Subject: Small walking robot for our programming course

Hello,

We run robotics courses for schools and need a small six-legged walking robot with a camera on a moving head. Pupils program its gaits themselves, so every foot must move freely forward, sideways and up. It carries nothing but itself. We'd take about 20 a year.

Folded, it has to fit a case of 260 x 240 x 140 mm inside, and weigh under 800 g. It walks on classroom floors at 15 to 30 °C and should get over a 10 mm cable strip. The camera must look at least 50° to each side and 20° up and down.

Our lessons use an ESP32 controller module (two rows of 19 pins, 2.54 mm pitch, rows 22.86 mm apart), an ESP32-CAM board (27 x 40 mm) and a VL53L0X distance sensor. These must plug in and out without soldering. Pupils also need to start a program without a computer, see the robot's state from across the room, and know in software when it has been tipped.

We charge loose 18650 cells (button top, 65 to 67 mm long) in our own chargers. One charge should give half an hour of walking. For desk work we have 15 V, 10 A adapters with a 5.5 x 2.1 mm plug. A cell put in backwards or a reversed adapter must do no harm, and the cells should need a tool to reach. Pupils will hold the legs while they drive, so a jammed robot has to look after itself. Our technician repairs one leg at a time with a small screwdriver.

Price matters, but this is a mid-priced teaching aid, not a toy. We assume you're the usual small model and prototype shop: lathe, small mill, laser cutter, filament and resin printers, an electronics bench, and suppliers for sheet metal, mouldings and circuit boards.

Regards,
Course equipment

---

**What a leg has to do**

A foot that moves freely in three directions needs three joints: a vertical hip, then a level knee and ankle. With two joints the foot can't keep a straight line on the floor at constant body height.

The robot walks on three feet at a time. At the 0.8 kg limit that is 2.6 N a foot if the feet share equally. Two straight rows of three legs would put half the weight on the middle foot, 3.9 N. I put the hips 60° apart on a circle of 62 mm radius instead, so each set of three feet forms an equilateral triangle and, with the body centred, each foot carries a third.

The second load case is a pupil holding a leg. Then the servo's stall torque, not the weight, loads the structure.

**Eighteen servos within 800 g**

In the walking stance the lower leg is plumb and the toe stands 41 mm outside the knee: 2.6 N x 41 mm = 0.11 N m. A foot that scrubs with friction 0.5 asks 1.3 N x 75 mm = 0.10 N m of the ankle and 1.3 N x 65 mm = 0.08 N m of the hip. At the knee it adds 1.3 N x 41 mm = 0.05 N m, which makes 0.16 N m.

A 6 g nylon-gear servo stalls at 0.06 N m and can't lift the robot. Standard-size servos of about 40 g would weigh 720 g for eighteen. The metal-gear micro servo gives 0.34 N m at stall for 13.6 g, so eighteen weigh 245 g. It is sold with a stall figure only; I take half, 0.17 N m, as what it can hold. The knee comes too close to that guess, so the holding torque must be measured before release.

**Keeping the weight off the servo's output**

A foot 65 mm from the hip axis tips the leg with 2.6 N x 65 mm = 0.17 N m. Hung on the output shaft alone, that would all go into a short bearing in the servo. So each leg servo gets a printed cap over its base, with a 5.6 mm pin in line with the output, and each joint is held on both sides. The two link faces are 34.5 mm apart, which turns the tipping into about 5 N a side. A ball bearing isn't needed for that; a plain 6 mm socket does it, at the price of 0.4 mm of play.

The bought horn is pressed into the lever link, 0.04 mm tight a side, with its 7 mm hub in a 6.9 mm bore. At stall the arm presses on its pocket with about 4 MPa.

**Folding flat**

Folded, the thighs stand upright and the lower legs hang beside the body. Knee and ankle are 52 mm apart. With the ankle straight above the knee, the lower leg would run into the hip link, which reaches 6 mm outside the knee axis. The thigh is therefore a dog-leg that sets the ankle 8.1 mm further out. The lower leg then passes the hip link with 0.9 mm to spare, and its toe ends 0.9 mm above the table.

A thigh is two side links screwed to a brace. The lower leg is a 9.3 mm blade around the ankle servo. Its weakest section is the 3.6 mm wall beside the servo: even without the servo's help, 0.34 N m gives about 18 MPa there, or 36 MPa with a factor of 2 for the window's sharp corners, under the 50 MPa or so that PLA carries along its layers.

**Printed, because there are only twenty**

Twenty robots need 60 of each handed leg piece a year, too few for moulds. Bent aluminium is stiffer, but can't combine a peg with a horn pocket or a blind socket in one piece. All structural pieces are PLA, printed in 0.3 mm layers, with screw holes drilled to size. The mirrored legs cost no tooling.

Most pieces have a flat face to print on, with pockets and sockets upward. The lower leg lies on its back so that its layers run to the toe. The bearing caps and the brace need supports.

PLA softens near 60 °C, which decides much of the power supply.

**Two cells, 6 V servos and a 15 V adapter**

One cell is below the servos' 5 V minimum. Two in series give up to 8.4 V, above their 6.6 V maximum. Dropping diodes would shed 19 A x 0.7 V = 13 W each at full stall, beside PLA. So a power board carries two step-down regulators for 6 V, one for each side's nine servos: 9 x 1.06 A = 9.5 A, within the 13 A terminals of the servo driver boards.

Each supply has its own fuse and two transistors back to back. These block a reversed adapter and keep the adapter from feeding the cells. The toggle selects cells, adapter or neither and carries only gate current. A full stall takes about 133 W: 19 A from sagging cells rated for 20 A, which their plug carries for a minute only, or 8.9 A from the adapter. A thermostat shuts the regulators off at 60 °C. The board stands on 4 mm nylon spacers, in a draught from the rear housing to vents in the roof.

In the battery box, printed shoulders stand 0.6 mm proud of the plus contact, so only a cell's button reaches it. The cover hooks in at the front and takes two M2 screws in brass inserts.

**The head and the back**

The camera head weighs about 18 g, all within 50 mm of the tilt axis. That asks at most 0.009 N m, so two small 0.06 N m servos suffice for pan and tilt. Controller, camera and ranger plug into socket strips; the controller's pins are cropped to 4 mm for its low strips. Two buttons start programs, ten LEDs show the state, and a motion sensor under the roof reports tipping.

**Leads**

The leg servos' leads are used as sold, 257 mm long. Each route takes 238 to 256 mm; spare hip lead is wound round its servo. The legs' leads are held by twist ties of coated wire, because cable ties would have to be cut at each repair. When the robot is built they are cut to leave a twist of about 6 mm, which is bent flat and can be opened and closed again. At full swing the legs pass about 3 mm from those beside the hip servos. The head's wires are tied at both ends of a 71 mm moving stretch, of which the furthest pose asks 66 mm.

**Building and repairing it**

Battery box and rear housing are wired on the bench and screwed under the hip plate. The driver boards and power board follow. Each leg is built aside, lowered onto its hip spline, held by the horn screw and closed from below by its bearing link. The upper body gets its head and wiring while open, then plugs into the chassis, guided by two spigots.

To take a leg off, the technician lifts the upper body, unplugs the knee and ankle leads, untwists their ties by hand, and removes the bearing link and horn screw. Gluing takes epoxy, so spares are supplied with their glued pieces on: each servo with its hip, knee or ankle cap, and each thigh's bearing link with its lead clip.

**Check against the brief**

The changes called for below aren't in the model yet; above all, it has no current cut-off for each leg servo.

- Case: met. Width is 2 x (62 + 24 + 8 + 16) = 220 mm, length about 205 mm, and the head reaches at most 118 mm.
- Mass: to be weighed. I estimate 650 g with the prints at about half their solid weight, and up to 710 g with every lead.
- Free foot movement: met for each leg by itself, with three driven joints. Neighbouring legs can collide when both swing fully toward each other, which the software must prevent.
- 10 mm strip: met. The belly stands 16 mm up, and a toe can lift 17 mm.
- Camera: met, 60° each side, 25° up and 22° down.
- Plug-in boards, buttons and tipping: met, once a controller's pins are cropped, which the buyer has yet to agree to; the ranger also has two screws.
- Lights: to be tested from across a room, as the LEDs face up from 0.5 mm below the roof's surface.
- Half an hour: to be tested. Nine joints at 0.3 of stall take 17 W and the electronics up to 10 W; 22 Wh lasts about 0.8 h.
- 15 V adapter: to be tested. A full stall should take 8.9 of the adapter's 10 A, but this rests on the same calculated stall current as the cells' 19 A.
- Loose cells: open. They must be rated for 20 A, and the 19 A rests on a calculated stall current, still to be measured. A 67 mm cell leaves its spring 3.0 mm, but plate, folded braid and wire stack to 3.2 mm: the braid must lose a fold.
- Reversed cell or adapter, cells behind a tool: met by design.
- Jamming: missed for a single held leg. Nothing senses one stalled servo, which can burn out. With all eighteen stalled I expect the thermostat to trip within a minute; that is to be tested. Before release, each leg servo must get its own current cut-off, which also ends a full stall before the cells' plug overheats. Its delay and its current have to be tested, and eighteen of them take room at the driver boards and add cost.
- 15 to 30 °C: to be tested. In walking I expect the board to warm by about 11 K. With all servos at rated torque in a 30 °C room it would reach about 61 °C and shut down, so it needs more copper or wider vents.
- One-leg repair: met with a small screwdriver and bare hands. The leads unplug, their ties untwist, and spare servos come with their caps glued on.
- Price: not costed.

Some weak spots remain. In the walking stance, pivot play lets a toe move by up to about 1.1 mm for each joint. Only software limits the travel, and a knee goes fully down only with its ankle opened; these limits must be locked where pupils' programs can't override them. Some leads have 1 mm to spare, and their routes must be shortened. Two screws come out at each charge.

design.py (build123d, millimetres) builds the pieces and their assembly, and ends with product, the parts list, where each made piece names the folder of its shop programs. Its other words: bodies: what moves as one, the first standing still; joins: how the copies of a body hold; joints: a tree, each at 0 in the pose drawn; cables: drawn only; order: each copy with the way it comes from, and how far; show: about six seconds of the product at work; yearly: how many are made in a year; spec: the ratings, loads, sizes and flows of such a product; drives: what moves each axis; tools: tool points with their payload; balances: it walks, flies, swims or balances. Part 1 of 3:

FILE: design.py
"""Six-legged printed walker: three servos in each leg, and a pan-and-tilt head with camera and laser ranger."""

from functools import cache
from math import atan, cos, degrees, radians, sin, tan

from build123d import *


# The pieces are printed in layers of 0.3 mm; pockets that a bought piece fills are whole layers deep.

# Fasteners and fits
PILOT, CLEAR, HEAD = 1.5, 2.0, 4.0  # holes for the 2 mm self-tapping screws, and their countersunk head
PLAY = 0.3  # running clearance of printed faces
LEAD_IN = 0.3
PEG, PEG_LENGTH = 2.6, 1.5  # locating pegs between the links
PIVOT, PIVOT_LENGTH, PIVOT_PLAY = 6.0, 2.4, 0.4  # plain pivot opposite each leg servo; the play comes off the pin
PITCH, PIN, SPACER, SOCKET_HEIGHT, TAIL = 2.54, 0.64, 2.5, 8.5, 2.8  # 0.1 inch headers and sockets
GRIP, STRIP_ENDS = PIN - 0.04, 0.5  # a socket's sprung contact, and what its end walls add to a strip's length
PIN_ROWS = 22.86  # between the two headers of the controller, and of the camera
PIN_LENGTH, CROPPED_PIN, LOW_SOCKET = 6.0, 4.0, 5.0  # the controller's pins are cropped for its low strips
CORE, FINE, LIMP, MEDIUM, HEAVY, STOUT = 1.2, 0.5, 0.7, 0.9, 1.5, 2.3  # core of a servo lead, 30 AWG, 30 AWG stranded in silicone, 24 AWG, 0.75 mm2 and 1.5 mm2

# Keyed plugs. Of a JST socket: its pitch, what its end walls add, its depth and height, and how far its plug goes in and stands out
JST_PH, JST_SH = (2.0, 5.9, 6.0, 5.5, 4.6, 3.6), (1.0, 3.0, 4.25, 2.9, 3.0, 2.0)
XT30_SECTION, XT30_PITCH, XT30_PIN, XT30_HOLE = (10.2, 5.2), 5.0, 2.0, 1.9
XT30_BODY, XT30_NOSE, XT30_GRIP, XT30_CUP = (4.1, 13.1), 6.4, 5.8, 3.2  # the socket's body, counted from its legs; the three lengths of the plug

# Leg servo: the origin is on the output axis, under the tabs, and the tail points to -x
SERVO_WIDTH, SERVO_NOSE, SERVO_TAIL, SERVO_DEPTH = 12.0, 6.1, 16.7, 21.5
SERVO_TAB, SERVO_TAB_THICK, SERVO_HOLES = 4.7, 1.9, (8.8, -19.4)
SERVO_TOP, SERVO_TOWER, SLEEVE = 3.2, 9.0, (-17.5, -4.5)
SPLINE, SPLINE_TEETH, SPLINE_TOP = 4.8, 20, 13.2
HUB, HORN_FOOT, HORN_ARM, ARM_THICK, ARM_LENGTH, ARM_TIP, HORN_TOP = 7.0, 9.8, 11.5, 1.5, 14.5, 1.8, 15.8
WINDOW_GAP = 0.2  # round a servo in its window
HORN_GRIP, HUB_BORE = 0.04, 6.9  # a horn's arm is this much tight a side in its pocket, and its hub is tight in a drilled bore
CAP_FLOOR, CAP_WALL, CAP_HEIGHT, CAP_HUMP = 1.2, 2.2, 6.6, 10.2

# Head servo, laid out like the leg servo
MICRO_WIDTH, MICRO_NOSE, MICRO_TAIL, MICRO_DEPTH = 11.8, 5.9, 16.5, 15.0
MICRO_TAB, MICRO_TAB_THICK, MICRO_HOLES = 4.2, 1.5, (8.2, -18.8)
MICRO_TOP, MICRO_TOWER, MICRO_SPLINE_TOP = 4.5, 7.5, 10.4
MICRO_FOOT, MICRO_ARM, MICRO_ARM_LENGTH, MICRO_HORN_TOP = 8.0, 9.3, 10.0, 12.6

# Chassis
HIP_CIRCLE = 62.0  # radius
HIP_X, HIP_Y = HIP_CIRCLE * cos(radians(60)), HIP_CIRCLE * sin(radians(60))
BELLY, DECK, FLOOR = 25.0, 35.0, 1.8  # underside and top of the hip plate
ARM_WALL, ARM_END = 9.7, 11.3  # closed side and end of a hip arm, from the hip axis
PLATE_HALF, PLATE_FRONT, PLATE_REAR = 36.8, -49.0, 55.5
WELL_X, WELL_Y, BAY_X = 31.3, 31.5, 14.6  # room for the boards
BOX_X, BOX_Y, BOX_CORNER, BOX_WALL, COVER = 21.5, 39.0, 5.0, 2.1, 1.8
CELL_D, CELL_LENGTH, CELL_X, CELL_Z = 18.4, 65.0, 9.6, 11.4  # 18650 cells
CELL_BUTTON = (6.6, 1.2)  # across and high
CONTACT_SIZE, CONTACT_PLATE, CONTACT_TAG, DIMPLE = (16.0, 16.5), 0.4, (4.0, 6.0), 1.4
SHOULDER, BUTTON_WAY = 2.0, 7.4  # stands 0.6 proud of the dimple
SPRING_FREE, SPRING_FITTED, SPRING_RATE, SPRING_WIRE = 9.0, 5.0, 2.5, 0.8  # over its plate; squeezed by 4 at 2.5 N/mm, it presses with 10 N
SPRING_FOOT, SPRING_TIP, BRAID = 5.5, 2.2, (2.5, 0.5)  # radii of the coil; section of the copper braid that carries the current past it
CONTACT_Y = (SPRING_FITTED + CELL_LENGTH + DIMPLE) / 2
CELL_CEILING, WIRING_Z = 20.8, 22.0  # the wall that parts the cells from all wires and solder joints
EAR, EAR_AT = 8.0, (17.5, 39.5)  # a column at each rear corner of the box
COVER_SCREWS, COVER_HOLE, INSERT, INSERT_LENGTH = [(side * EAR_AT[0], EAR_AT[1]) for side in (-1, 1)], 2.2, 3.0, 4.0  # M2, in brass inserts
BOX_SCREWS, BOX_SEAT = [(-19.3, -33.2), (19.3, -33.2), *COVER_SCREWS], BELLY + 3.0  # the heads lie in open pockets of the deck
NOTCH_Y, NOTCH_TOP, COVER_HOOK = (-20.0, 0.0), 16.2, 3.0  # finger notch in each side of the box, under whose front edge the cover hooks
GUARD_SIZE, SADDLE_Y = (20.0, 48.0), 27.0  # the cells' protection board, and the saddles over the cells' ends
TRAY_X, TRAY_Y, TRAY_BOTTOM, TRAY_FLOOR, TRAY_WALL = EAR_AT[0] - EAR / 2 - PLAY, (BOX_Y + PLAY, 53.5), 0.6, 1.8, 2.1  # power plate
TRAY_SCREWS, TRAY_FLANGE = [(-17.8, 50.8), (17.8, 50.8)], 3.0
JACK_AT, SWITCH_AT = (0, 8.7), (0, 19.6)  # x, z on its rear wall: the plug lies below the sweep of the thighs, and the lever throws sideways
SWITCH_BODY, SWITCH_LUG, SWITCH_BUSH = (8.2, 5.2, 8.6), 3.0, 5.0
PWM_X, PWM_Z, PWM_SIZE, PWM_HOLES, BOARD = 15.5, 29.5, (25.4, 62.2), (19.0, 55.9), 1.6
PWM_ROW, PWM_GROUP = 8.3, 12.7  # middle row of the servo headers, and the pitch of their groups of four
TERMINAL_X, TERMINAL_PITCH, TERMINAL_Z = (-12.2, -5.6), 5.0, 3.0  # screw terminal of a PWM board, and the height of its mouths
STANDOFF, WASHER = 4.0, 0.3  # nylon under and over the power board
POWER_HALF, POWER_Y, POWER_CORNER, POWER_Z = 18.7, (7.0, 47.0), 1.0, DECK + STANDOFF
POWER_SCREWS, POWER_HOLE = [(-16.2, 44.5), (16.2, 44.5), (0, 19.9)], 2.2
# Sockets on the power board: the legs of those for the cells and the adapter; mouth and turn of those for the loom, both PWM boards and the toggle
SUPPLY_SOCKETS, LOOM_SOCKET = [(8.7, 22.0), (-8.7, 22.0)], (0, 7.6, 0)
SIGNAL_SOCKETS, LOOM_WAYS, SIGNAL_WAYS = [(14.6, 7.6, 0), (-14.6, 7.6, 0), (0, 45.0, 180)], 8, 4
POWER_TAILS, TAIL_HOLE = {"left plus": (2.15, 37.6), "right plus": (-2.15, 37.6), "left minus": (0, 33.6), "right minus": (0, 29.8)}, 1.6  # wires to the PWM boards' terminals
BUCK_AT = (-3.0, -40.0)
LINK_AT, LINK_WAYS = (BAY_X - PITCH - 0.1, -41.0), 4  # two rows of pins by which the upper body plugs into the chassis

# Upper body
ROOF, SHELL, SLOPE = 56.0, 2.1, 3.1  # SLOPE: how far the walls lean in over their height
BODY_X, BODY_Y, WAIST_X, NECK_Y, TAIL_Y = 33.8, 31.6, 23.2, -37.6, 56.7
PAN_Y, NOSE_BASE, NOSE_TOP = -36.0, 24.6, 16.4
LED_X, LED_PITCH, LED_SIZE = 21.2, 11.4, 5.0
LEDS = [(side * LED_X, side * k * LED_PITCH) for side in (1, -1) for k in range(-2, 3)]
BUTTONS, BUTTON_SIZE, BUTTON_SEAT = [(-11.1, -11.6), (11.1, -11.6)], 6.0, 53.0
CONTROLLER_Y, CONTROLLER_PINS, CONTROLLER_BOARD = 18.6, 19, 1.4
REAR_SCREW, NOSE_SCREWS = (0, 53.3), [(-18.2, -44.0), (18.2, -44.0)]
PILLAR, PILLAR_FOOT = 3.2, 2.6  # radius of the rear screw's pillar, and of its chamfered foot
STRIP_SEAT, STRAP, STRAPS_AFTER = 50.9, 1.2, (1, 6, 11, 17)  # the controller's strips stand on straps that pass behind these pins
SHEET, SHEET_Z, SHEET_SCREWS = 0.5, 47.3, [(x, y) for x in (-16.2, 16.2) for y in (9.5, 44.5)]  # insulation between their tails and the power board
SPIGOT, SPIGOT_LENGTH = 4.4, 7.8  # longer than the body header's 6 mm pins, so that they guide the plug home
VENTS, VENT_WIDTH, VENT_FRONT = (7.8, 10.9, 14.0), 1.4, 49.7
MOTION_AT, MOTION_Z, MOTION_HOLES = (0, 27.0), 49.0, [(5.4, -7.6), (5.4, 7.6)]
HEAD_WIRE_HOLE, PLUG_WAY, FLARE = (2.4, -13.4), (8.2, 3.3), 0.6  # lets a servo plug through
WIRE_X, TIE_LOOP = 3.0, (4.8, 4.3)  # where the head's wires are tied, at both ends of their moving stretch, and the inside of those ties
LUG_Y, LUG_TIE_Z = HEAD_WIRE_HOLE[1] + PLUG_WAY[1] / 2, 51.0  # face of the lug under the roof, in line with the slot's rear edge
HEAD_SOCKET_Y, HEAD_WAYS = 2.0, 6  # mouth of the socket under the roof that the head plugs into

# Head: y and z count from the tilt axis, with the head upright
TILT_Y, TILT_Z, TILT_SEAT, LEAN = -40.0, 71.0, -5.3, 9.0
TABLE_RADIUS, TABLE_UNDER, TABLE_TOP, CLAMP_THICK, TABLE_FRONT = 15.5, 57.8, 61.5, 1.5, 13.5
CLAMP_SCREWS, CLAMP_BOSS = [(-8.5, 0), (8.5, 0)], 1.4
PAN_SEAT = TABLE_UNDER - MICRO_ARM
FACE_Y, FACE_THICK, FACE_HALF, FACE_Z, REBATE = -13.0, 3.0, 15.2, (-3.0, 45.2), 0.9
CHEEK, CHEEK_TOP, CHEEK_LOBE, CHEEK_SCREWS, CHEEK_PIN = 1.8, 36.0, 7.3, [(-9.2, 0), (-7.6, 29.7)], 5.0
CAMERA_Y, CAMERA_BOARD, CAMERA_SIZE, CAMERA_Z, CAMERA_PIN_Z, LENS_Z = -17.4, 1.2, (27.0, 40.0), 11.0, 17.0, 22.0
CAMERA_PINS, RANGER_PINS = 8, 6
RANGER_Z, RANGER_HOLES, RANGER_PAD, RANGER_BOSS, RANGER_PIN_Z = 38.1, (-10.0, 10.0), 2.7, 3.0, 34.2
SHELF, SHELF_SLOTS = 1.5, (-3.0, 3.0)  # over the ranger's socket
BRIDGE_Z, TUNNEL = 18.0, (3.0, 1.2)  # the bridge behind the head plate that the wires are tied to, and the way under it
BRIDGE_Y = FACE_Y + FACE_THICK + TUNNEL[1] + TIE_LOOP[1] - LIMP
SHRINK, SHRINKS = (2.3, 8.0), [(3.9, -30.0, 81.4), (1.0, -32.5, 81.2)]  # sleeves that gather those wires over the tilt servo

# Leg, as on the right side: x runs outward from the hip axis, and +y is the side of the horns
KNEE_X, KNEE_Z, SEAT = 24.0, 24.5, 4.0  # SEAT: where the tabs of the knee and ankle servos bear
HIP_HALF, CROSS_X, LEVER_END, LEVER_THICK, LINK_THICK = 7.5, 13.0, 28.0, 4.5, 3.3
CROSS_TOP, CROSS_BOTTOM = DECK + HORN_ARM, DECK - SERVO_DEPTH - CAP_FLOOR - PLAY
SCREW_SPREAD = 4.2  # each side of a horn's arm
HIP_SCREWS, HIP_PEG, TIE_X = [(15.5, -SCREW_SPREAD), (15.5, SCREW_SPREAD)], (20.6, -4.3), 9.6
THIGH, DOG_LEG, BEND = 52.0, 9.0, 30.0  # knee to ankle; the thigh leaves the knee DOG_LEG above that line
ANKLE = (THIGH * cos(radians(DOG_LEG)), -THIGH * sin(radians(DOG_LEG)))
ELBOW = ANKLE[0] + ANKLE[1] / tan(radians(BEND))
THIGH_HALF, BRACE_HALF = 8.2, 7.0
LEVER_IN, LEVER_OUT = SEAT + HORN_ARM, SEAT + HORN_ARM + LEVER_THICK
IDLE_IN = SEAT - SERVO_DEPTH - CAP_FLOOR - PLAY
IDLE_OUT = IDLE_IN - LINK_THICK
BRACE_GAP, BRACE_NOTCH, HOOK_X = 11.3, 27.3, 31.8  # half the room between its cheeks; start of its beam; the ankle lead's place on it
BRACE_BOSS = 1.8
LEVER_SCREW_X, IDLE_SCREWS = 14.0, [(24.0, -3.5), (30.6, -3.5), (40.0, 2.2)]
THIGH_PEG, CLIP_AT, CLIP_BASE = (25.0, 3.0), (4.0, 2.0), 0.9
CREST, CREST_PITCH, CREST_THICK = 14.2, 7.5, 2.1
HOOK_ROOM, HOOK_NIB = 1.6, 0.4  # under the hooks that take a flat lead from the side
SHIN, SHIN_THICK, SHIN_HEAD, SHIN_INNER, SHIN_OUTER, TOE = 75.0, 9.3, 11.8, -1.2, 9.8, 3.2
TOOTH_PITCH, TOOTH_TIPS = 7.3, (14.4, 15.5, 16.0, 16.0, 15.8, 15.4, 14.6, 13.0, 10.2)

# Each leg: its direction, its side (1 right, -1 left), and as it rests, its hip's swing and its knee's drop
LEGS = {
    "front left": (-60, -1, -2, 1), "middle left": (0, -1, -8, 0), "rear left": (60, -1, 1, 0),
    "front right": (-120, 1, 0, 3), "middle right": (180, 1, -2, 1), "rear right": (120, 1, -2, 4),
}
BUNDLE_TIES = [(-19, 8.8, 28.0)], [(-6, 10.7, 22.4), (-18, 10.7, 22.4)], [(-8, 8.8, 28.0)]  # front, middle and rear: along the hip servo, out from it, and height
HIP_SWING, PAN_SWING, TILT_RANGE = 46, 60, (-25, 22)  # limits set in the controller

UP = (Align.CENTER, Align.CENTER, Align.MIN)
DOWN = (Align.CENTER, Align.CENTER, Align.MAX)


def level(z, up=1):
    return Plane((0, 0, z), (1, 0, 0), (0, 0, up))


def side_view(y):
    """Sketch plane with x and z as drawn; an extrusion runs toward -y."""
    return Plane.XZ.offset(-y)


def on_level(points, z, up=1):
    return [Plane((x, y, z), (1, 0, 0), (0, 0, up)).location for x, y in points]


def on_side(points, y, way):
    return [Plane((x, y, z), (1, 0, 0), (0, way, 0)).location for x, z in points]


def on_end(points, x, way):
    return [Plane((x, y, z), (0, 1, 0), (way, 0, 0)).location for y, z in points]


def block(x, y, z, mode=Mode.ADD):
    """A box between the given limits."""
    with Locations((sum(x) / 2, sum(y) / 2, sum(z) / 2)):
        Box(abs(x[1] - x[0]), abs(y[1] - y[0]), abs(z[1] - z[0]), mode=mode)


def bore(places, diameter, depth, mouth=0.0):
    """Holes that go in at each place, with a 90 degree mouth of that width a side."""
    with Locations(*places):
        Cylinder(diameter / 2, depth, align=DOWN, mode=Mode.SUBTRACT)
        if mouth:
            Cone(diameter / 2, diameter / 2 + mouth, mouth, align=DOWN, mode=Mode.SUBTRACT)


def countersunk(places, depth, diameter=CLEAR):
    bore(places, diameter, depth, (HEAD - diameter) / 2)


def stud(places, diameter, length):
    """Pins that stand on each place, with a chamfered tip."""
    with Locations(*places):
        Cylinder(diameter / 2, length - LEAD_IN, align=UP)
        with Locations((0, 0, length - LEAD_IN)):
            Cone(diameter / 2, diameter / 2 - LEAD_IN, LEAD_IN, align=UP)


def peg_holes(places):
    bore(places, PEG + PLAY, PEG_LENGTH + PLAY, LEAD_IN)


def corner_at(sketch, x, y):
    return sketch.vertices().sort_by_distance((x, y, 0))[0]


def other_hand(piece):
    with BuildPart() as left:
        add(piece)
        mirror(about=Plane.XZ, mode=Mode.REPLACE)
    return left.part


def from_ankle(back, up):
    """A point of the thigh, measured back along its outer stretch and up from it."""
    a = radians(BEND)
    return ANKLE[0] - back * cos(a) + up * sin(a), ANKLE[1] + back * sin(a) + up * cos(a)


LEVER_SCREWS = [p for up in (-SCREW_SPREAD, SCREW_SPREAD) for p in ((LEVER_SCREW_X, up), from_ankle(LEVER_SCREW_X, up))]


def thigh_outline(half):
    skew = half * tan(radians(BEND / 2))
    with BuildSketch() as outline:
        with BuildLine():
            Polyline((0, -half), (ELBOW - skew, -half), from_ankle(0, -half))
            ThreePointArc(from_ankle(0, -half), from_ankle(-half, 0), from_ankle(0, half))
            Polyline(from_ankle(0, half), (ELBOW + skew, half), (0, half))
            ThreePointArc((0, half), (-half, 0), (0, -half))
        make_face()
    return outline.sketch


def hip_link_outline(end):
    with BuildSketch() as outline:
        Circle(HIP_HALF)
        Rectangle(end, 2 * HIP_HALF, align=(Align.MIN, Align.CENTER))
    return outline.sketch


def horn_outline(length, gap=0.0):
    with BuildSketch() as outline:
        Polygon((0, -2.8 - gap), (length, -ARM_TIP - gap), (length, ARM_TIP + gap), (0, 2.8 + gap), align=None)
        if gap >= 0:
            Circle(HUB / 2 + gap)
        with Locations((length, 0)):
            Circle(ARM_TIP + gap)
    return outline.sketch


def horn_pocket(face, length, inward):
    """Takes a horn's arm as a press fit, past a first layer that is wider."""
    for gap, depth in ((-HORN_GRIP, ARM_THICK), (LEAD_IN / 2, LEAD_IN)):
        extrude(face * horn_outline(length, gap), depth, inward, mode=Mode.SUBTRACT)


def strip_size(ways, rows=1, play=0.0):
    """Width and length of a 2.54 mm socket strip, or of its slot."""
    return SPACER + (rows - 1) * PITCH + play, ways * PITCH + STRIP_ENDS + play


def jst_size(family, ways):
    """Width, depth and height of a JST socket."""
    pitch, ends, depth, height, *_ = family
    return (ways - 1) * pitch + ends, depth, height


def power_outline():
    with BuildSketch() as outline:
        with Locations((0, POWER_Y[0])):
            RectangleRounded(2 * POWER_HALF, POWER_Y[1] - POWER_Y[0], POWER_CORNER, align=(Align.CENTER, Align.MIN))
    return outline.sketch


def hook_outline(arm):
    """Stands on y = 0 over a flat lead at x = 0, and is open toward -x."""
    with BuildSketch() as outline:
        Polygon((2.2, 0), (4.8, 0), (4.8, HOOK_ROOM + arm), (-3.6, HOOK_ROOM + arm), (-3.6, HOOK_ROOM), (-2.9, HOOK_ROOM - HOOK_NIB), (-2.2, HOOK_ROOM), (2.2, HOOK_ROOM), align=None)
        fillet(outline.vertices().group_by(Axis.Y)[-1], 1.4)
    return outline.sketch


def spline_outline():
    turns = [(radians(180 * k / SPLINE_TEETH), SPLINE / 2 - 0.25 * (k % 2)) for k in range(2 * SPLINE_TEETH)]
    with BuildSketch() as outline:
        Polygon(*[(r * cos(a), r * sin(a)) for a, r in turns], align=None)
    return outline.sketch


def box_outline():
    with BuildSketch() as outline:
        Rectangle(2 * BOX_X, 2 * BOX_Y)
        chamfer(outline.vertices().group_by(Axis.Y)[0], BOX_CORNER)
        with Locations(*COVER_SCREWS):
            Rectangle(EAR, EAR)
        chamfer(outline.vertices().group_by(Axis.Y)[-1], 1.5)
    return outline.sketch


def notch_outline(rear, top):
    """In y and z: a finger notch, whose front edge is undercut at 45 degrees, or the cover's lug that shuts it."""
    front = NOTCH_Y[0] - COVER_HOOK
    with BuildSketch() as outline:
        Polygon((NOTCH_Y[0], COVER), (rear, COVER), (rear, top), (front, top), (front, COVER + COVER_HOOK), align=None)
        chamfer(outline.vertices().group_by(Axis.Y)[-1], 2.0)
    return outline.sketch


def body_outline(inset):
    """Plan of the upper body without its nose, drawn in by inset from the foot of its wall."""
    x, y, waist = BODY_X - inset, BODY_Y - inset, WAIST_X - 0.8 * inset
    half = [(waist, NECK_Y + inset), (waist, -y), (x, -y), (x, y), (waist, y), (waist, TAIL_Y - inset)]
    with BuildSketch() as outline:
        Polygon(*half, *[(-a, b) for a, b in half[::-1]], align=None)
        for side in (-1, 1):
            fillet([corner_at(outline, side * waist, way * y) for way in (-1, 1)], 2.0 + inset / 3)
            fillet([corner_at(outline, side * a, b) for a, b in (half[2], half[3], half[5])], 5.0 - inset / 2)
            fillet(corner_at(outline, side * waist, half[0][1]), 2.2)
    return outline.sketch


def table_outline():
    with BuildSketch() as outline:
        Circle(TABLE_RADIUS)
        with Locations((0, -TABLE_FRONT)):
            Rectangle(2 * TABLE_RADIUS, 5, align=(Align.CENTER, Align.MAX), mode=Mode.SUBTRACT)
    return outline.sketch


def cheek_outline():
    front = FACE_Y + REBATE
    with BuildSketch() as outline:
        Polygon((front, FACE_Z[0]), (-5, -5), (4, 6), (-1.5, 13), (-3.3, CHEEK_TOP - 4.5), (front + 2, CHEEK_TOP), (front, CHEEK_TOP), align=None)
        Circle(CHEEK_LOBE)
        with Locations((front + 3, CAMERA_PIN_Z)), GridLocations(0, 5.2, 1, 3):
            RectangleRounded(2.4, 3.8, 0.6, mode=Mode.SUBTRACT)
    return outline.sketch


# The six hip servos: the middle ones lie across the body, the others along it
HIP_SEATS = [Pos(HIP_CIRCLE * cos(radians(a)), HIP_CIRCLE * sin(radians(a)), DECK) * Rot(0, 0, 90 * round(a / 90)) for a, *_ in LEGS.values()]
PWM_PLACES = [Pos(PWM_X, 0, PWM_Z), Pos(-PWM_X, 0, PWM_Z) * Rot(0, 0, 180)]
PWM_SCREWS = [(side * PWM_X + a * PWM_HOLES[0] / 2, b * PWM_HOLES[1] / 2) for side in (1, -1) for a in (-1, 1) for b in (-1, 1)]
MOTION_SCREWS = [(MOTION_AT[0] + x, MOTION_AT[1] + y) for x, y in MOTION_HOLES]


def channel_y(channel):
    return (channel // 4 - 1.5) * PWM_GROUP + (channel % 4 - 1.5) * PITCH


# Printed pieces of the chassis

@cache
def make_hip_plate():
    tip_x, tip_y, flank = HIP_CIRCLE + ARM_END, HIP_Y + ARM_END, HIP_X - ARM_WALL
    open_side, floor, bay_rear = SERVO_WIDTH / 2, BELLY + FLOOR, PLATE_REAR - TRAY_WALL
    half = [(flank, PLATE_FRONT), (flank, -tip_y), (PLATE_HALF, -tip_y), (PLATE_HALF, -ARM_WALL), (tip_x, -ARM_WALL),
            (tip_x, open_side), (PLATE_HALF, open_side), (PLATE_HALF, tip_y), (flank, tip_y), (flank, PLATE_REAR)]
    with BuildPart() as plate:
        with BuildSketch(level(BELLY)) as plan:
            Polygon(*half, *[(-x, y) for x, y in half[::-1]], align=None)
            for corners, radius in (((1, 4, 8), 6.0), ((2, 5, 7), 1.5), ((3, 6), 5.0)):
                fillet([corner_at(plan, side * half[k][0], half[k][1]) for k in corners for side in (-1, 1)], radius)
        extrude(amount=DECK - BELLY)
        fillet(plate.edges().group_by(Axis.Z)[-1], 0.7)
        # Servo windows, each open on one side
        length = SERVO_NOSE + SERVO_TAIL + 2 * WINDOW_GAP
        for seat, (direction, side, *_) in zip(HIP_SEATS, LEGS.values()):
            way = side if abs(direction) % 180 and direction > 0 else -side
            with Locations(seat):
                with Locations(((SERVO_NOSE - SERVO_TAIL) / 2, way, 0)):
                    Box(length, SERVO_WIDTH + 2 * WINDOW_GAP + 2, DECK - BELLY, align=DOWN, mode=Mode.SUBTRACT)
                bore(on_level([(x, 0) for x in SERVO_HOLES], 0), PILOT, DECK - BELLY)
        # Well for the boards, with a bay at each end and a slot each side for the leads
        with BuildSketch(level(floor)):
            RectangleRounded(2 * WELL_X, 2 * WELL_Y, 1.5)
            with Locations((0, PLATE_FRONT + 2.5)):
                RectangleRounded(2 * BAY_X, bay_rear - PLATE_FRONT - 2.5, 1.5, align=(Align.CENTER, Align.MIN))
        extrude(amount=DECK, mode=Mode.SUBTRACT)
        block((TRAY_WALL - TRAY_X, TRAY_X - TRAY_WALL), (BOX_Y - 4, TRAY_Y[1] - TRAY_WALL), (BELLY, floor), Mode.SUBTRACT)  # the plugs of box and power plate pass through here
        block((-STOUT - 0.7, STOUT + 0.7), (GUARD_SIZE[1] / 2 + 1, BOX_Y), (BELLY, floor), Mode.SUBTRACT)  # and the pack's lead rises here
        for side in (-1, 1):
            block((side * (WELL_X - 3), side * WELL_X), (-25, 27), (BELLY, floor), Mode.SUBTRACT)
        with Locations(*on_level(PWM_SCREWS, floor)):
            Cylinder(2.4, PWM_Z - floor, align=UP)
        # Bosses for the power board and the rear screw, and a post between the PWM boards
        with BuildSketch(level(BELLY)):
            with Locations(*POWER_SCREWS[:2]):
                Circle(2.6)
            with Locations(POWER_SCREWS[2]):
                SlotOverall(7, 4.2, rotation=90)
            SlotCenterPoint((0, REAR_SCREW[1] + 0.5), REAR_SCREW, 2 * PILLAR_FOOT)
            with Locations((0, PLATE_REAR)):
                Rectangle(2 * BAY_X, 5, align=(Align.CENTER, Align.MIN), mode=Mode.SUBTRACT)
        extrude(amount=DECK - BELLY)
        # Seat of the body header, with a channel for the wires on its tails
        x, length = LINK_AT[0], (PLATE_FRONT, LINK_AT[1] + LINK_WAYS * PITCH / 2)
        block((x - PITCH - 1.8, BAY_X), length, (floor, DECK))
        for half, bottom in ((PITCH + 0.1, DECK - SPACER), (PITCH - 0.5, floor)):
            block((x - half, x + half), (LINK_AT[1] - LINK_WAYS * PITCH / 2 - 0.1, length[1]), (bottom, DECK), Mode.SUBTRACT)
        bore(on_level(PWM_SCREWS, PWM_Z), PILOT, PWM_Z - BELLY)
        bore(on_level(POWER_SCREWS, DECK), PILOT, 7.5)
        bore(on_level(TRAY_SCREWS, BELLY, -1), PILOT, 8)
        bore(on_level([REAR_SCREW], DECK), PILOT, 8.5)
        # Pockets for the box's screws, open to the well and the rear bay
        with BuildSketch(level(BOX_SEAT)):
            for x, y in BOX_SCREWS:
                SlotCenterPoint((x, -WELL_Y) if y < 0 else (x * BAY_X / abs(x), y), (x, y), HEAD + 0.6)
        extrude(amount=DECK - BOX_SEAT, mode=Mode.SUBTRACT)
        with Locations(*on_level([(x, -WELL_Y) for x, _ in BOX_SCREWS[:2]], floor)):
            Box(HEAD + 0.6, 3, BOX_SEAT - floor, align=UP)
        countersunk(on_level(BOX_SCREWS, BOX_SEAT), BOX_SEAT - BELLY)
        bore(on_level(NOSE_SCREWS, DECK), SPIGOT + PLAY, SPIGOT_LENGTH, LEAD_IN)
        bore(on_level(NOSE_SCREWS, BELLY, -1), CLEAR, DECK - BELLY)
    return plate.part


@cache
def make_battery_box():
    inner, end, ledge = BOX_X - BOX_WALL, CONTACT_Y - SHOULDER, CELL_Z - CONTACT_SIZE[1] / 2
    plate, channel = CONTACT_SIZE[0] / 2 + PLAY / 2, CONTACT_TAG[0] / 2 + 0.6
    with BuildPart() as saddles:
        # Saddles for the cells, and bosses for the front screws
        for x in ((-inner, -12), (-7, 7), (12, inner)):
            for y in (-SADDLE_Y, SADDLE_Y):
                block(x, (y - 1, y + 1), (CELL_Z + 4, CELL_CEILING))
        for side in (-1, 1):
            block((side * 16.2, side * inner), (-end, BOX_SCREWS[0][1] + 2.4), (CELL_Z + 4, CELL_CEILING))
        bore(on_side([(-CELL_X, CELL_Z), (CELL_X, CELL_Z)], BOX_Y, 1), CELL_D + 0.4, 2 * BOX_Y)
    with BuildPart() as box:
        extrude(level(COVER) * box_outline(), BELLY - COVER)
        block((-inner, inner), (-end, end), (COVER, CELL_CEILING), Mode.SUBTRACT)
        add(saddles.part)
        # Each contact drops from above into a slot behind the shoulders, down to a ledge; its tag is bent over the ceiling
        for way in (-1, 1):
            for x, half, reach in ((-way * CELL_X, BUTTON_WAY / 2, SHOULDER), (way * CELL_X, SPRING_FOOT + SPRING_WIRE, SPRING_FITTED + PLAY)):
                slot = way * (CONTACT_Y - CONTACT_PLATE - PLAY)
                block((x - plate, x + plate), (slot, way * CONTACT_Y), (ledge, BELLY), Mode.SUBTRACT)
                block((x - half, x + half), (way * (CONTACT_Y - reach), slot), (COVER, BELLY), Mode.SUBTRACT)
                block((x - channel, x + channel), (way * (GUARD_SIZE[1] / 2 - 2), slot), (WIRING_Z, BELLY), Mode.SUBTRACT)
        # Recess for the protection board, and channels for the link between the cells and for the pack's lead
        with Locations((0, 0, WIRING_Z)):
            Box(GUARD_SIZE[0] + 0.6, GUARD_SIZE[1] + 0.6, BELLY - WIRING_Z, align=UP, mode=Mode.SUBTRACT)
        block((-CELL_X, CELL_X), (-SADDLE_Y - 1.5, SADDLE_Y + 1.5), (WIRING_Z, BELLY), Mode.SUBTRACT)
        block((-STOUT - PLAY, STOUT + PLAY), (0, end - 0.5), (WIRING_Z, BELLY), Mode.SUBTRACT)
        # Through the notches a finger gets behind each cell
        extrude(Plane.YZ * notch_outline(NOTCH_Y[1], NOTCH_TOP), BOX_X, both=True, mode=Mode.SUBTRACT)
        bore(on_level(BOX_SCREWS, BELLY), PILOT, 8)
        bore(on_level(COVER_SCREWS, COVER, -1), INSERT, INSERT_LENGTH + 2)
    return box.part


@cache
def make_battery_cover():
    edge = BOX_X - BOX_WALL - 0.2
    with BuildPart() as cover:
        extrude(box_outline(), COVER)
        chamfer(cover.edges().group_by(Axis.Z)[0], LEAD_IN)
        # Lips that locate the cover in the box
        for side in (-1, 1):
            block((side * (edge - 1.6), side * edge), (-30, 30), (COVER, COVER + 1.5))
        chamfer(cover.edges().group_by(Axis.Z)[-1], LEAD_IN)
        # Lugs that go up into the notches and slide forward, where they carry the cover's front
        for side in (-1, 1):
            lug = Pos(0.1, 0) * notch_outline(NOTCH_Y[1] - COVER_HOOK - PLAY, NOTCH_TOP - PLAY)
            extrude(Plane.YZ.offset(side * BOX_X) * lug, BOX_X - edge, (-side, 0, 0))
        countersunk(on_level(COVER_SCREWS, 0, -1), COVER, COVER_HOLE)
    return cover.part


@cache
def make_power_plate():
    """Box under the tail for the switch and the socket; it nests between the battery box's columns."""
    inner, floor, wall = TRAY_X - TRAY_WALL, TRAY_BOTTOM + TRAY_FLOOR, TRAY_Y[1] - TRAY_WALL
    flank = HIP_X - ARM_WALL
    with BuildPart() as tray:
        block((-TRAY_X, TRAY_X), TRAY_Y, (TRAY_BOTTOM, BELLY))
        chamfer(tray.edges().filter_by(Axis.Y).group_by(Axis.Z)[0], 1.0)
        block((-flank, flank), (EAR_AT[1] + EAR / 2 + PLAY, TRAY_Y[1]), (BELLY - TRAY_FLANGE, BELLY))
        block((-inner, inner), (TRAY_Y[0], wall), (floor, BELLY), Mode.SUBTRACT)
        block((-TRAY_X, TRAY_X), (TRAY_Y[0], TRAY_Y[0] + COVER_HOOK + PLAY), (TRAY_BOTTOM, floor), Mode.SUBTRACT)  # the battery cover slides back into this
        # Ribs that keep the switch from turning
        for side in (-1, 1):
            x = SWITCH_AT[0] + side * (SWITCH_BODY[0] / 2 + 0.2)
            block((x, x + side * 1.6), (wall - 3, wall), (SWITCH_AT[1] - SWITCH_BODY[1] / 2, SWITCH_AT[1] + SWITCH_BODY[1] / 2))
        bore(on_side([SWITCH_AT], TRAY_Y[1], 1), SWITCH_BUSH + PLAY, TRAY_WALL, LEAD_IN)
        bore(on_side([JACK_AT], TRAY_Y[1], 1), 8 + PLAY, TRAY_WALL, LEAD_IN)
        bore(on_level(TRAY_SCREWS, BELLY - TRAY_FLANGE, -1), CLEAR, TRAY_FLANGE)
        # Air comes in here, rises past the power board and leaves by the roof's vents
        with BuildSketch(side_view(TRAY_Y[1])):
            with Locations((-8.6, 13), (8.6, 13)):
                SlotOverall(16, 2.4, rotation=90)
        extrude(amount=TRAY_WALL, mode=Mode.SUBTRACT)
    return tray.part


@cache
def make_upper_body():
    ceiling, wall_lean = ROOF - SHELL, SLOPE * (1 - SHELL / (ROOF - DECK))
    crown = ROOF + 0.75  # the roof's rounding runs out at 45 degrees
    with BuildPart() as skin:
        loft([level(DECK) * body_outline(0), level(crown) * body_outline(SLOPE)])
        fillet(skin.edges().group_by(Axis.Z)[-1], 2.1)
        with BuildSketch(side_view(PAN_Y)) as nose:
            Polygon((0, DECK), (NOSE_BASE, DECK), (NOSE_TOP - 0.3, crown), (0, crown), align=None)
            fillet(corner_at(nose, NOSE_TOP, crown), 2.6)
        revolve(axis=Axis((0, PAN_Y, 0), (0, 0, 1)))
        split(bisect_by=level(ROOF), keep=Keep.BOTTOM)
    with BuildPart() as fittings:
        # Spigots into the hip plate
        for x, y in NOSE_SCREWS:
            with BuildSketch(level(DECK)):
                SlotCenterPoint((1.2 * x, PAN_Y + 1.2 * (y - PAN_Y)), (x, y), 5.8)
            extrude(amount=16)
        # Sleeve that holds the body socket all round and against a shoulder, slit at the rear for its wires
        width, length = strip_size(LINK_WAYS, 2, PLAY)
        block((LINK_AT[0] - width / 2 - 1.8, NOSE_BASE), (PAN_Y - NOSE_BASE, LINK_AT[1] + length / 2 + 1.8), (DECK + 0.6, ROOF))
        with Locations((*LINK_AT, DECK)):
            Box(width, length, SOCKET_HEIGHT + 0.2, align=UP, mode=Mode.SUBTRACT)
            with Locations((0, 1, 0)):
                Box(width - 1.5, length + 2, ROOF - DECK, align=UP, mode=Mode.SUBTRACT)
        add(skin.part, mode=Mode.INTERSECT)
        stud(on_level(NOSE_SCREWS, DECK, -1), SPIGOT, SPIGOT_LENGTH)
    with BuildPart() as body:
        add(skin.part)
        loft([level(DECK) * body_outline(SHELL), level(ceiling) * body_outline(SHELL + wall_lean)], mode=Mode.SUBTRACT)
        with Locations((0, PAN_Y, DECK)):
            Cone(NOSE_BASE - SHELL, NOSE_TOP - SHELL + 0.6, ceiling - DECK, align=UP, mode=Mode.SUBTRACT)
        add(fittings.part)
        bore(on_level(NOSE_SCREWS, DECK - SPIGOT_LENGTH, -1), PILOT, 9)
        # Rear screw, sunk in its pillar, between the vents
        with Locations(*on_level([REAR_SCREW], ROOF)):
            Cylinder(PILLAR, ROOF - DECK - 1.2, align=DOWN)
        with Locations(*on_level([REAR_SCREW], DECK)):
            Cone(PILLAR_FOOT, PILLAR, 1.2, align=UP)
        bore(on_level([REAR_SCREW], ROOF), 4.3, ROOF - DECK - 3)
        bore(on_level([REAR_SCREW], DECK + 3), CLEAR, 3)
        with BuildSketch(level(ROOF)):
            with Locations(*[(side * x, VENT_FRONT + 5) for x in VENTS for side in (-1, 1)]):
                SlotOverall(10, VENT_WIDTH, rotation=90)
        extrude(amount=-5, mode=Mode.SUBTRACT)
        # Collars for the socket strips and buttons, and posts for the insulating sheet, motion sensor and pan servo
        strips = [(side * PIN_ROWS / 2, CONTROLLER_Y) for side in (-1, 1)]
        pan_holes = [(0, PAN_Y - x) for x in MICRO_HOLES]
        collar = strip_size(CONTROLLER_PINS, play=PLAY + 2.6)
        with Locations(*on_level(strips, STRIP_SEAT)):
            Box(*collar, ceiling - STRIP_SEAT, align=UP)
            with Locations(*[(0, (k - CONTROLLER_PINS / 2) * PITCH) for k in STRAPS_AFTER]):
                Box(collar[0], STRAP, STRAP, align=DOWN)
        with Locations(*on_level(SHEET_SCREWS, SHEET_Z)):
            Cylinder(2.2, ceiling - SHEET_Z, align=UP)
        bore(on_level(SHEET_SCREWS, SHEET_Z, -1), PILOT, 6.3)
        with Locations(*on_level(BUTTONS, ceiling)):
            Box(BUTTON_SIZE + 2.6, BUTTON_SIZE + 2.6, ceiling - BUTTON_SEAT + 1.2, align=DOWN)
        with Locations(*on_level(MOTION_SCREWS, ceiling)):
            Cylinder(2.4, ceiling - MOTION_Z - BOARD, align=DOWN)
        with Locations(*on_level(pan_holes, ceiling)):
            Box(5.0, 4.2, ceiling - PAN_SEAT - MICRO_TAB_THICK, align=DOWN)
        bore(on_level(MOTION_SCREWS, MOTION_Z + BOARD, -1), PILOT, 4.8)
        bore(on_level(pan_holes, PAN_SEAT + MICRO_TAB_THICK, -1), PILOT, 5.2)
        with Locations(*on_level(strips, ROOF)):
            Box(*strip_size(CONTROLLER_PINS, play=PLAY), ROOF - STRIP_SEAT, align=DOWN, mode=Mode.SUBTRACT)
            Box(*strip_size(CONTROLLER_PINS, play=PLAY + LEAD_IN), LEAD_IN, align=DOWN, mode=Mode.SUBTRACT)
        with Locations(*on_level(BUTTONS, ROOF)):
            Box(BUTTON_SIZE + 0.2, BUTTON_SIZE + 0.2, ROOF - BUTTON_SEAT, align=DOWN, mode=Mode.SUBTRACT)
            with GridLocations(4.5, 0, 2, 1):
                Box(1.7, BUTTON_SIZE + 0.2, 6, align=DOWN, mode=Mode.SUBTRACT)
        with Locations(*on_level(LEDS, ROOF)):
            Box(LED_SIZE + 0.2, LED_SIZE + 0.2, SHELL, align=DOWN, mode=Mode.SUBTRACT)
        bore(on_level([(0, PAN_Y)], ROOF), MICRO_WIDTH + 0.4, SHELL)
        bore(on_level([(0, PAN_Y + 6.5)], ROOF), 5.8, SHELL)
        # Slot for the head's wires, flared where they bend; below it a lug with a foot, to which they are tied
        with BuildSketch(level(ROOF)):
            with Locations(HEAD_WIRE_HOLE):
                RectangleRounded(*PLUG_WAY, 0.8)
        extrude(amount=-SHELL, mode=Mode.SUBTRACT)
        for z, flare in ((ROOF - FLARE, 0), (ROOF, FLARE)):
            with BuildSketch(level(z)):
                with Locations(HEAD_WIRE_HOLE):
                    RectangleRounded(PLUG_WAY[0] + 2 * flare, PLUG_WAY[1] + 2 * flare, 0.8 + flare)
        loft(mode=Mode.SUBTRACT)
        back, foot = LUG_Y + TIE_LOOP[1] - CORE - LIMP, LUG_TIE_Z - 2.8
        with BuildSketch(Plane.YZ.offset(WIRE_X)) as lug:
            Polygon((LUG_Y, ceiling), (LUG_Y, foot), (back + 0.8, foot), (back + 0.8, foot + 0.6), (back, foot + 1.4), (back, ceiling), align=None)
            fillet(corner_at(lug, LUG_Y, foot), 1.0)
        extrude(amount=TIE_LOOP[0] / 2, both=True)
        # Seat of the head's socket, with a shoulder at each rear corner
        width, depth, height = jst_size(JST_SH, HEAD_WAYS)
        for side in (-1, 1):
            x, rear = WIRE_X + side * (width + PLAY) / 2, HEAD_SOCKET_Y + depth
            block((x, x + side * 1.8), (HEAD_SOCKET_Y, rear + 1.2), (ceiling - height, ceiling))
            block((x, x - side), (rear, rear + 1.2), (ceiling - height, ceiling))
    return body.part


def make_insulating_sheet():
    """Shuts the controller's socket tails and their wires off from the power board."""
    with BuildPart() as sheet:
        with BuildSketch():
            add(power_outline())
            with Locations(*SHEET_SCREWS):
                Circle(POWER_HOLE / 2, mode=Mode.SUBTRACT)
        extrude(amount=SHEET)
    return sheet.part


# Printed pieces of the head

@cache
def make_turntable():
    """About the pan axis: a disc with two posts for the tilt servo and a wall for the left cheek's pin."""
    axis, top, gap = TILT_Y - PAN_Y, TILT_Z + MICRO_WIDTH / 2, WINDOW_GAP
    rear, wall = axis + MICRO_TAIL + MICRO_TAB, (TILT_SEAT + MICRO_DEPTH + PLAY, FACE_HALF - CHEEK - PLAY)
    with BuildPart() as table:
        extrude(level(TABLE_UNDER) * table_outline(), TABLE_TOP - TABLE_UNDER)
        with BuildSketch(level(TABLE_UNDER)):
            Polygon((TILT_SEAT, 0), (wall[1], 0), (wall[1], rear - 2), (wall[1] - 2.5, rear), (TILT_SEAT, rear), align=None)
        extrude(amount=TABLE_TOP - TABLE_UNDER)
        with BuildSketch(level(TABLE_TOP)):
            Polygon((wall[0], axis - MICRO_NOSE), (wall[1], axis - MICRO_NOSE), (wall[1], rear - 2), (wall[1] - 2.5, rear),
                    (wall[0] - 2, rear), (wall[0] - 2, rear - 2), (wall[0], rear - MICRO_TAB), align=None)
        extrude(amount=top - TABLE_TOP)
        chamfer(table.edges().filter_by(Axis.X).group_by(Axis.Z)[-1].sort_by(Axis.Y)[0], 3.6)
        block((TILT_SEAT, TILT_SEAT + 9.5), (axis + MICRO_TAIL + gap, rear), (TABLE_TOP, top))
        block((TILT_SEAT, TILT_SEAT + 9.5), (axis - MICRO_NOSE - MICRO_TAB, axis - MICRO_NOSE - gap), (TABLE_TOP, TILT_Z + 2.8))
        bore(on_end([(axis - x, TILT_Z) for x in MICRO_HOLES], TILT_SEAT, -1), PILOT, 6.5)
        bore(on_end([(axis, TILT_Z)], wall[1], 1), CHEEK_PIN, wall[1] - wall[0], LEAD_IN)
        horn_pocket(level(TABLE_UNDER) * Rot(0, 0, 90), MICRO_ARM_LENGTH, (0, 0, 1))
        bore(on_level([(0, 0)], TABLE_TOP), HUB_BORE, TABLE_TOP - TABLE_UNDER)
        with Locations(*on_level(CLAMP_SCREWS, TABLE_TOP)):
            Cylinder(2.2, CLAMP_BOSS, align=UP)
        bore(on_level(CLAMP_SCREWS, TABLE_UNDER, -1), PILOT, TABLE_TOP + CLAMP_BOSS - TABLE_UNDER)
    return table.part


@cache
def make_horn_clamp():
    """Shuts the pan horn into the turntable."""
    with BuildPart() as clamp:
        extrude(level(TABLE_UNDER) * table_outline(), -CLAMP_THICK)
        bore(on_level([(0, 0)], TABLE_UNDER), HUB + PLAY, CLAMP_THICK, LEAD_IN)
        countersunk(on_level(CLAMP_SCREWS, TABLE_UNDER - CLAMP_THICK, -1), CLAMP_THICK)
    return clamp.part


@cache
def make_head_plate():
    back, inner = FACE_Y + FACE_THICK, FACE_HALF - CHEEK
    with BuildPart() as plate:
        with BuildSketch(side_view(back)) as face:
            with Locations((0, FACE_Z[0])):
                Rectangle(2 * FACE_HALF, FACE_Z[1] - FACE_Z[0], align=(Align.CENTER, Align.MIN))
            fillet(face.vertices().group_by(Axis.Y)[-1], 4)
        extrude(amount=FACE_THICK)
        for side in (-1, 1):
            block((side * inner, side * FACE_HALF), (FACE_Y + REBATE, back), (FACE_Z[0], CHEEK_TOP + 0.2), Mode.SUBTRACT)
            for y, z in CHEEK_SCREWS:
                with Locations(*on_end([(y, z)], side * inner, side)):
                    Cylinder(2.2, 4.4, align=DOWN)
                block((side * (inner - 4.4), side * inner), (back - 1, y), (z - 2.2, z + 2.2))
            bore(on_end(CHEEK_SCREWS, side * inner, side), PILOT, 4.4)
        # Slots for the socket strips, with a wider mouth at the back, and a notch that clears the tilt servo's tab
        for play, depth in ((PLAY, FACE_THICK), (PLAY + LEAD_IN, LEAD_IN)):
            with BuildSketch(side_view(back)):
                with Locations(*[(side * PIN_ROWS / 2, CAMERA_PIN_Z) for side in (-1, 1)]):
                    Rectangle(*strip_size(CAMERA_PINS, play=play))
                with Locations((0, RANGER_PIN_Z)):
                    Rectangle(*strip_size(RANGER_PINS, play=play), rotation=90)
                with Locations((0, FACE_Z[0])):
                    RectangleRounded(17.8, 22, 1.5)
            extrude(amount=depth, mode=Mode.SUBTRACT)
        # The camera's slots open into the rebates, where the cheeks close them
        half = strip_size(CAMERA_PINS, play=PLAY)[1] / 2
        for side in (-1, 1):
            block((side * PIN_ROWS / 2, side * inner), (FACE_Y + REBATE, back), (CAMERA_PIN_Z - half, CAMERA_PIN_Z + half), Mode.SUBTRACT)
        # A slotted shelf over the ranger's socket, between its two bosses
        shelf = RANGER_PIN_Z + strip_size(RANGER_PINS, play=PLAY + LEAD_IN)[0] / 2
        block(RANGER_HOLES, (back, back + RANGER_BOSS), (shelf, shelf + SHELF))
        with BuildSketch(level(shelf)):
            with Locations(*[(x, back + RANGER_BOSS) for x in SHELF_SLOTS]):
                SlotOverall(2 * RANGER_BOSS - 0.6, 2.0, rotation=90)
        extrude(amount=SHELF, mode=Mode.SUBTRACT)
        # Bridge for the tie that takes the pull of the wires off their joints
        with Locations((WIRE_X, back, BRIDGE_Z)):
            Box(TIE_LOOP[0], BRIDGE_Y - back, TUNNEL[0] + 3.6, align=(Align.CENTER, Align.MIN, Align.CENTER))
            Box(TIE_LOOP[0], TUNNEL[1], TUNNEL[0], align=(Align.CENTER, Align.MIN, Align.CENTER), mode=Mode.SUBTRACT)
        fillet(plate.edges().filter_by(Axis.X).filter_by_position(Axis.Y, BRIDGE_Y, BRIDGE_Y), 1.2)
        stud(on_side([(x, RANGER_Z) for x in RANGER_HOLES], back, 1), 4.4, RANGER_BOSS)
        bore(on_side([(x, RANGER_Z) for x in RANGER_HOLES], FACE_Y, -1), PILOT, FACE_THICK + RANGER_BOSS)
    return plate.part


@cache
def make_ranger_spacer():
    with BuildPart() as spacer:
        with BuildSketch(side_view(FACE_Y)):
            with Locations((0, RANGER_Z)):
                SlotCenterToCenter(RANGER_HOLES[1] - RANGER_HOLES[0], 4.8)
            with Locations((0, RANGER_Z + 1)):
                Rectangle(15, 6)
        extrude(amount=RANGER_PAD)
        bore(on_side([(x, RANGER_Z) for x in RANGER_HOLES], FACE_Y, 1), CLEAR, RANGER_PAD)
    return spacer.part


@cache
def make_pivot_cheek():
    inner = FACE_HALF - CHEEK
    with BuildPart() as cheek:
        extrude(Plane.YZ.offset(inner) * cheek_outline(), CHEEK, (1, 0, 0))
        stud(on_end([(0, 0)], inner, -1), CHEEK_PIN - PIVOT_PLAY, 3.0)
        countersunk(on_end(CHEEK_SCREWS, FACE_HALF, 1), CHEEK)
    return cheek.part


@cache
def make_horn_cheek():
    inner, arm_top = CHEEK - FACE_HALF, TILT_SEAT - MICRO_ARM - ARM_THICK
    outer = arm_top - 1.5
    with BuildPart() as cheek:
        extrude(Plane.YZ.offset(inner) * cheek_outline(), CHEEK, (-1, 0, 0))
        with BuildSketch(Plane.YZ.offset(inner)):
            Circle(6.2)
            Polygon((-4.6, 0), (4.6, 0), (3.6, MICRO_ARM_LENGTH), (-3.6, MICRO_ARM_LENGTH), align=None)
            with Locations((0, MICRO_ARM_LENGTH)):
                Circle(3.6)
        extrude(amount=outer - inner)
        extrude(Plane.YZ.offset(inner) * Rot(0, 0, 90) * horn_outline(MICRO_ARM_LENGTH, 0.1), inner - arm_top, (-1, 0, 0), mode=Mode.SUBTRACT)
        bore(on_end([(0, 0)], outer, -1), HUB + PLAY, inner - outer)
        countersunk(on_end(CHEEK_SCREWS, -FACE_HALF, -1), CHEEK)
    return cheek.part

# Printed pieces of a leg

def bearing_piece(tail, hump):
    """A cap for a servo's base, with the pivot pin in line with the output. The lead turns up in a hump, or leaves by a notch."""
    bottom, half = -SERVO_DEPTH - CAP_FLOOR, SERVO_WIDTH / 2 + CAP_WALL
    with BuildPart() as cap:
        with BuildSketch(level(bottom)) as plan:
            with Locations((-tail, 0)):
                Rectangle(tail + SERVO_NOSE + CAP_WALL, 2 * half, align=(Align.MIN, Align.CENTER))
            fillet(plan.vertices(), 1.2)
            if hump:
                Circle(CAP_HUMP)
                with Locations((-tail, 0)):
                    RectangleRounded(40, 2 * half, 1.2, align=(Align.MIN, Align.CENTER), mode=Mode.INTERSECT)
        extrude(amount=CAP_HEIGHT)
        gap, rim = 0.1, (-SERVO_DEPTH, bottom + CAP_HEIGHT)
        block((-SERVO_TAIL - gap, SERVO_NOSE + gap), (-SERVO_WIDTH / 2 - gap, SERVO_WIDTH / 2 + gap), rim, Mode.SUBTRACT)
        block((0, SERVO_NOSE + CAP_WALL), (-2.3, 2.3), rim, Mode.SUBTRACT)
        # The servo seats on a ledge that prints clean; the epoxy fills the recess within it
        block((0.4 - SERVO_TAIL, SERVO_NOSE - 0.4), (0.4 - SERVO_WIDTH / 2, SERVO_WIDTH / 2 - 0.4), (-SERVO_DEPTH - 0.3, -SERVO_DEPTH), Mode.SUBTRACT)
        stud(on_level([(0, 0)], bottom, -1), PIVOT - PIVOT_PLAY, PIVOT_LENGTH)
    return cap.part


@cache
def make_hip_bearing():
    return bearing_piece(SERVO_TAIL + CAP_WALL, hump=True)


@cache
def make_knee_bearing():
    return bearing_piece(6.5, hump=False)


@cache
def make_ankle_bearing():
    return bearing_piece(6.5, hump=True)


@cache
def make_single_lever_link_right():
    top = CROSS_TOP + LEVER_THICK
    with BuildPart() as link:
        extrude(level(CROSS_TOP) * hip_link_outline(LEVER_END), LEVER_THICK)
        chamfer(link.edges().group_by(Axis.Z)[-1], 0.6)
        horn_pocket(level(CROSS_TOP), ARM_LENGTH, (0, 0, 1))
        bore(on_level([(0, 0)], top), HUB_BORE, LEVER_THICK, LEAD_IN)
        countersunk(on_level(HIP_SCREWS, top), LEVER_THICK)
        stud(on_level([HIP_PEG], CROSS_TOP, -1), PEG, PEG_LENGTH)
    return link.part


@cache
def make_single_bearing_link_right():
    bottom = CROSS_BOTTOM - LINK_THICK
    with BuildPart() as link:
        extrude(level(bottom) * hip_link_outline(KNEE_X + SERVO_WIDTH / 2), LINK_THICK)
        chamfer(link.edges().group_by(Axis.Z)[0], 0.6)
        bore(on_level([(0, 0)], CROSS_BOTTOM), PIVOT, PIVOT_LENGTH, LEAD_IN)
        countersunk(on_level(HIP_SCREWS, bottom, -1), LINK_THICK)
        stud(on_level([HIP_PEG], CROSS_BOTTOM), PEG, PEG_LENGTH)
    return link.part


@cache
def make_cross_plate_right():
    outer, window = KNEE_X + SERVO_WIDTH / 2, KNEE_X - SERVO_WIDTH / 2 - WINDOW_GAP
    with BuildPart() as plate:
        block((CROSS_X, outer), (-HIP_HALF, HIP_HALF), (CROSS_BOTTOM, CROSS_TOP))
        chamfer(plate.edges().filter_by(Axis.Z).group_by(Axis.X)[0], 0.6)
        block((window, outer), (SEAT, HIP_HALF), (CROSS_BOTTOM, CROSS_TOP), Mode.SUBTRACT)
        block((window, outer), (-HIP_HALF, SEAT), (KNEE_Z - SERVO_NOSE - WINDOW_GAP, KNEE_Z + SERVO_TAIL + WINDOW_GAP), Mode.SUBTRACT)
        chamfer(plate.edges().filter_by(Axis.X).filter_by_position(Axis.Y, SEAT, SEAT).sort_by(Axis.Z)[1:3], LEAD_IN)
        bore(on_side([(KNEE_X, KNEE_Z - x) for x in SERVO_HOLES], SEAT, 1), PILOT, SEAT + HIP_HALF)
        for z, up in ((CROSS_TOP, 1), (CROSS_BOTTOM, -1)):
            bore(on_level(HIP_SCREWS, z, up), PILOT, 8)
            peg_holes(on_level([HIP_PEG], z, up))
    return plate.part


@cache
def make_double_lever_link_right():
    with BuildPart() as link:
        extrude(side_view(LEVER_OUT) * thigh_outline(THIGH_HALF), 3, (0, -1, 0))
        chamfer(link.edges().group_by(Axis.Y)[-1], 0.6)
        extrude(side_view(LEVER_IN) * thigh_outline(BRACE_HALF), LEVER_THICK - 3, (0, 1, 0))
        for at, turn in (((0, 0), 0), (ANKLE, 180 - BEND)):
            horn_pocket(side_view(LEVER_IN) * Pos(*at) * Rot(0, 0, turn), ARM_LENGTH, (0, 1, 0))
        bore(on_side([(0, 0), ANKLE], LEVER_OUT, 1), HUB_BORE, LEVER_THICK, LEAD_IN)
        countersunk(on_side(LEVER_SCREWS, LEVER_OUT, 1), LEVER_THICK)
        stud(on_side([THIGH_PEG], LEVER_IN, -1), PEG, PEG_LENGTH)
    return link.part


@cache
def make_double_bearing_link_right():
    first, root = 6.5, THIGH_HALF - 1
    with BuildPart() as link:
        extrude(side_view(IDLE_IN) * thigh_outline(THIGH_HALF), LINK_THICK, (0, -1, 0))
        # Toothed crest, with a slot for the ankle lead
        with BuildSketch(side_view(IDLE_OUT)):
            for k in range(5):
                x = first + k * CREST_PITCH
                Polygon((x - 6, root), (x + 1.5, root), (x + 0.5, CREST - 2 * (k == 0)), (x - 0.5, CREST - 2 * (k == 0)), align=None)
            for back, tip in ((15.7, CREST), (8.2, CREST - 1.3), (1.4, CREST - 3.4)):
                Polygon(from_ankle(back + 5.5, root - 1), from_ankle(back - 1.5, root), from_ankle(back - 0.5, tip), from_ankle(back + 0.5, tip), align=None)
            with Locations((27.8, root)):
                Rectangle(15, 5.4, align=(Align.CENTER, Align.MIN))
            with Locations((27.8, THIGH_HALF + 0.1)):
                RectangleRounded(9.4, 2.8, 0.8, align=(Align.CENTER, Align.MIN), mode=Mode.SUBTRACT)
        extrude(amount=-CREST_THICK)
        bore(on_side([(0, 0), ANKLE], IDLE_IN, 1), PIVOT, PIVOT_LENGTH, LEAD_IN)
        countersunk(on_side(IDLE_SCREWS, IDLE_OUT, -1), LINK_THICK)
        stud(on_side([THIGH_PEG], IDLE_IN, 1), PEG, PEG_LENGTH)
    return link.part


@cache
def make_brace_plate_right():
    below, over_servo = -30, ANKLE[1] + SERVO_WIDTH / 2 + 0.5
    with BuildPart() as brace:
        extrude(side_view(LEVER_IN) * thigh_outline(BRACE_HALF), LEVER_IN - IDLE_IN, (0, -1, 0))
        # Room for the hip link and the knee servo
        with BuildSketch(level(0)) as notch:
            Polygon((-10, IDLE_IN), (19, IDLE_IN), (19, -BRACE_GAP), (BRACE_NOTCH, -BRACE_GAP), (BRACE_NOTCH, BRACE_GAP),
                    (10.5, BRACE_GAP), (8.5, LEVER_IN - 1.5), (8.5, LEVER_IN), (-10, LEVER_IN), align=None)
            fillet([corner_at(notch, BRACE_NOTCH, way * BRACE_GAP) for way in (-1, 1)], 1.2)
        extrude(amount=10, both=True, mode=Mode.SUBTRACT)
        # Room for the ankle servo as it folds, and for the head of the lower leg as it turns
        block((BRACE_NOTCH, 70), (-BRACE_GAP, BRACE_GAP), (below, over_servo), Mode.SUBTRACT)
        block((ANKLE[0] - SERVO_TAIL - 1.5, 70), (IDLE_IN, 0), (below, over_servo), Mode.SUBTRACT)
        with BuildSketch(Plane((ANKLE[0], 0, ANKLE[1]))):
            with BuildLine():
                ThreePointArc((13, -BRACE_GAP), (18.5, 0), (13, BRACE_GAP))
                Polyline((13, BRACE_GAP), (8.5, BRACE_GAP), (8.5, LEVER_IN), (0, LEVER_IN), (0, IDLE_IN), (12.2, IDLE_IN), (12.2, -BRACE_GAP), (13, -BRACE_GAP))
            make_face()
        revolve(axis=Axis((ANKLE[0], 0, ANKLE[1]), (0, 1, 0)), mode=Mode.SUBTRACT)
        across = brace.edges().filter_by(Axis.Y)
        fillet([across.sort_by(Axis.X)[-1], across.sort_by(Axis.Z)[0]], 1.0)
        # Hook over the ankle lead, and bosses that take the whole length of the lever's screws
        extrude(side_view(0.5) * Pos(HOOK_X, BRACE_HALF) * hook_outline(2.4), 4.0, (0, -1, 0))
        with Locations(*on_side(LEVER_SCREWS, BRACE_GAP, -1)):
            Cylinder(2.2, BRACE_BOSS, align=UP)
        bore(on_side(LEVER_SCREWS, LEVER_IN, 1), PILOT, LEVER_IN - BRACE_GAP + BRACE_BOSS + 0.3)
        bore(on_side(IDLE_SCREWS, IDLE_IN, -1), PILOT, -IDLE_IN - BRACE_GAP + 0.3)
        peg_holes(on_side([THIGH_PEG], LEVER_IN, 1) + on_side([THIGH_PEG], IDLE_IN, -1))
    return brace.part
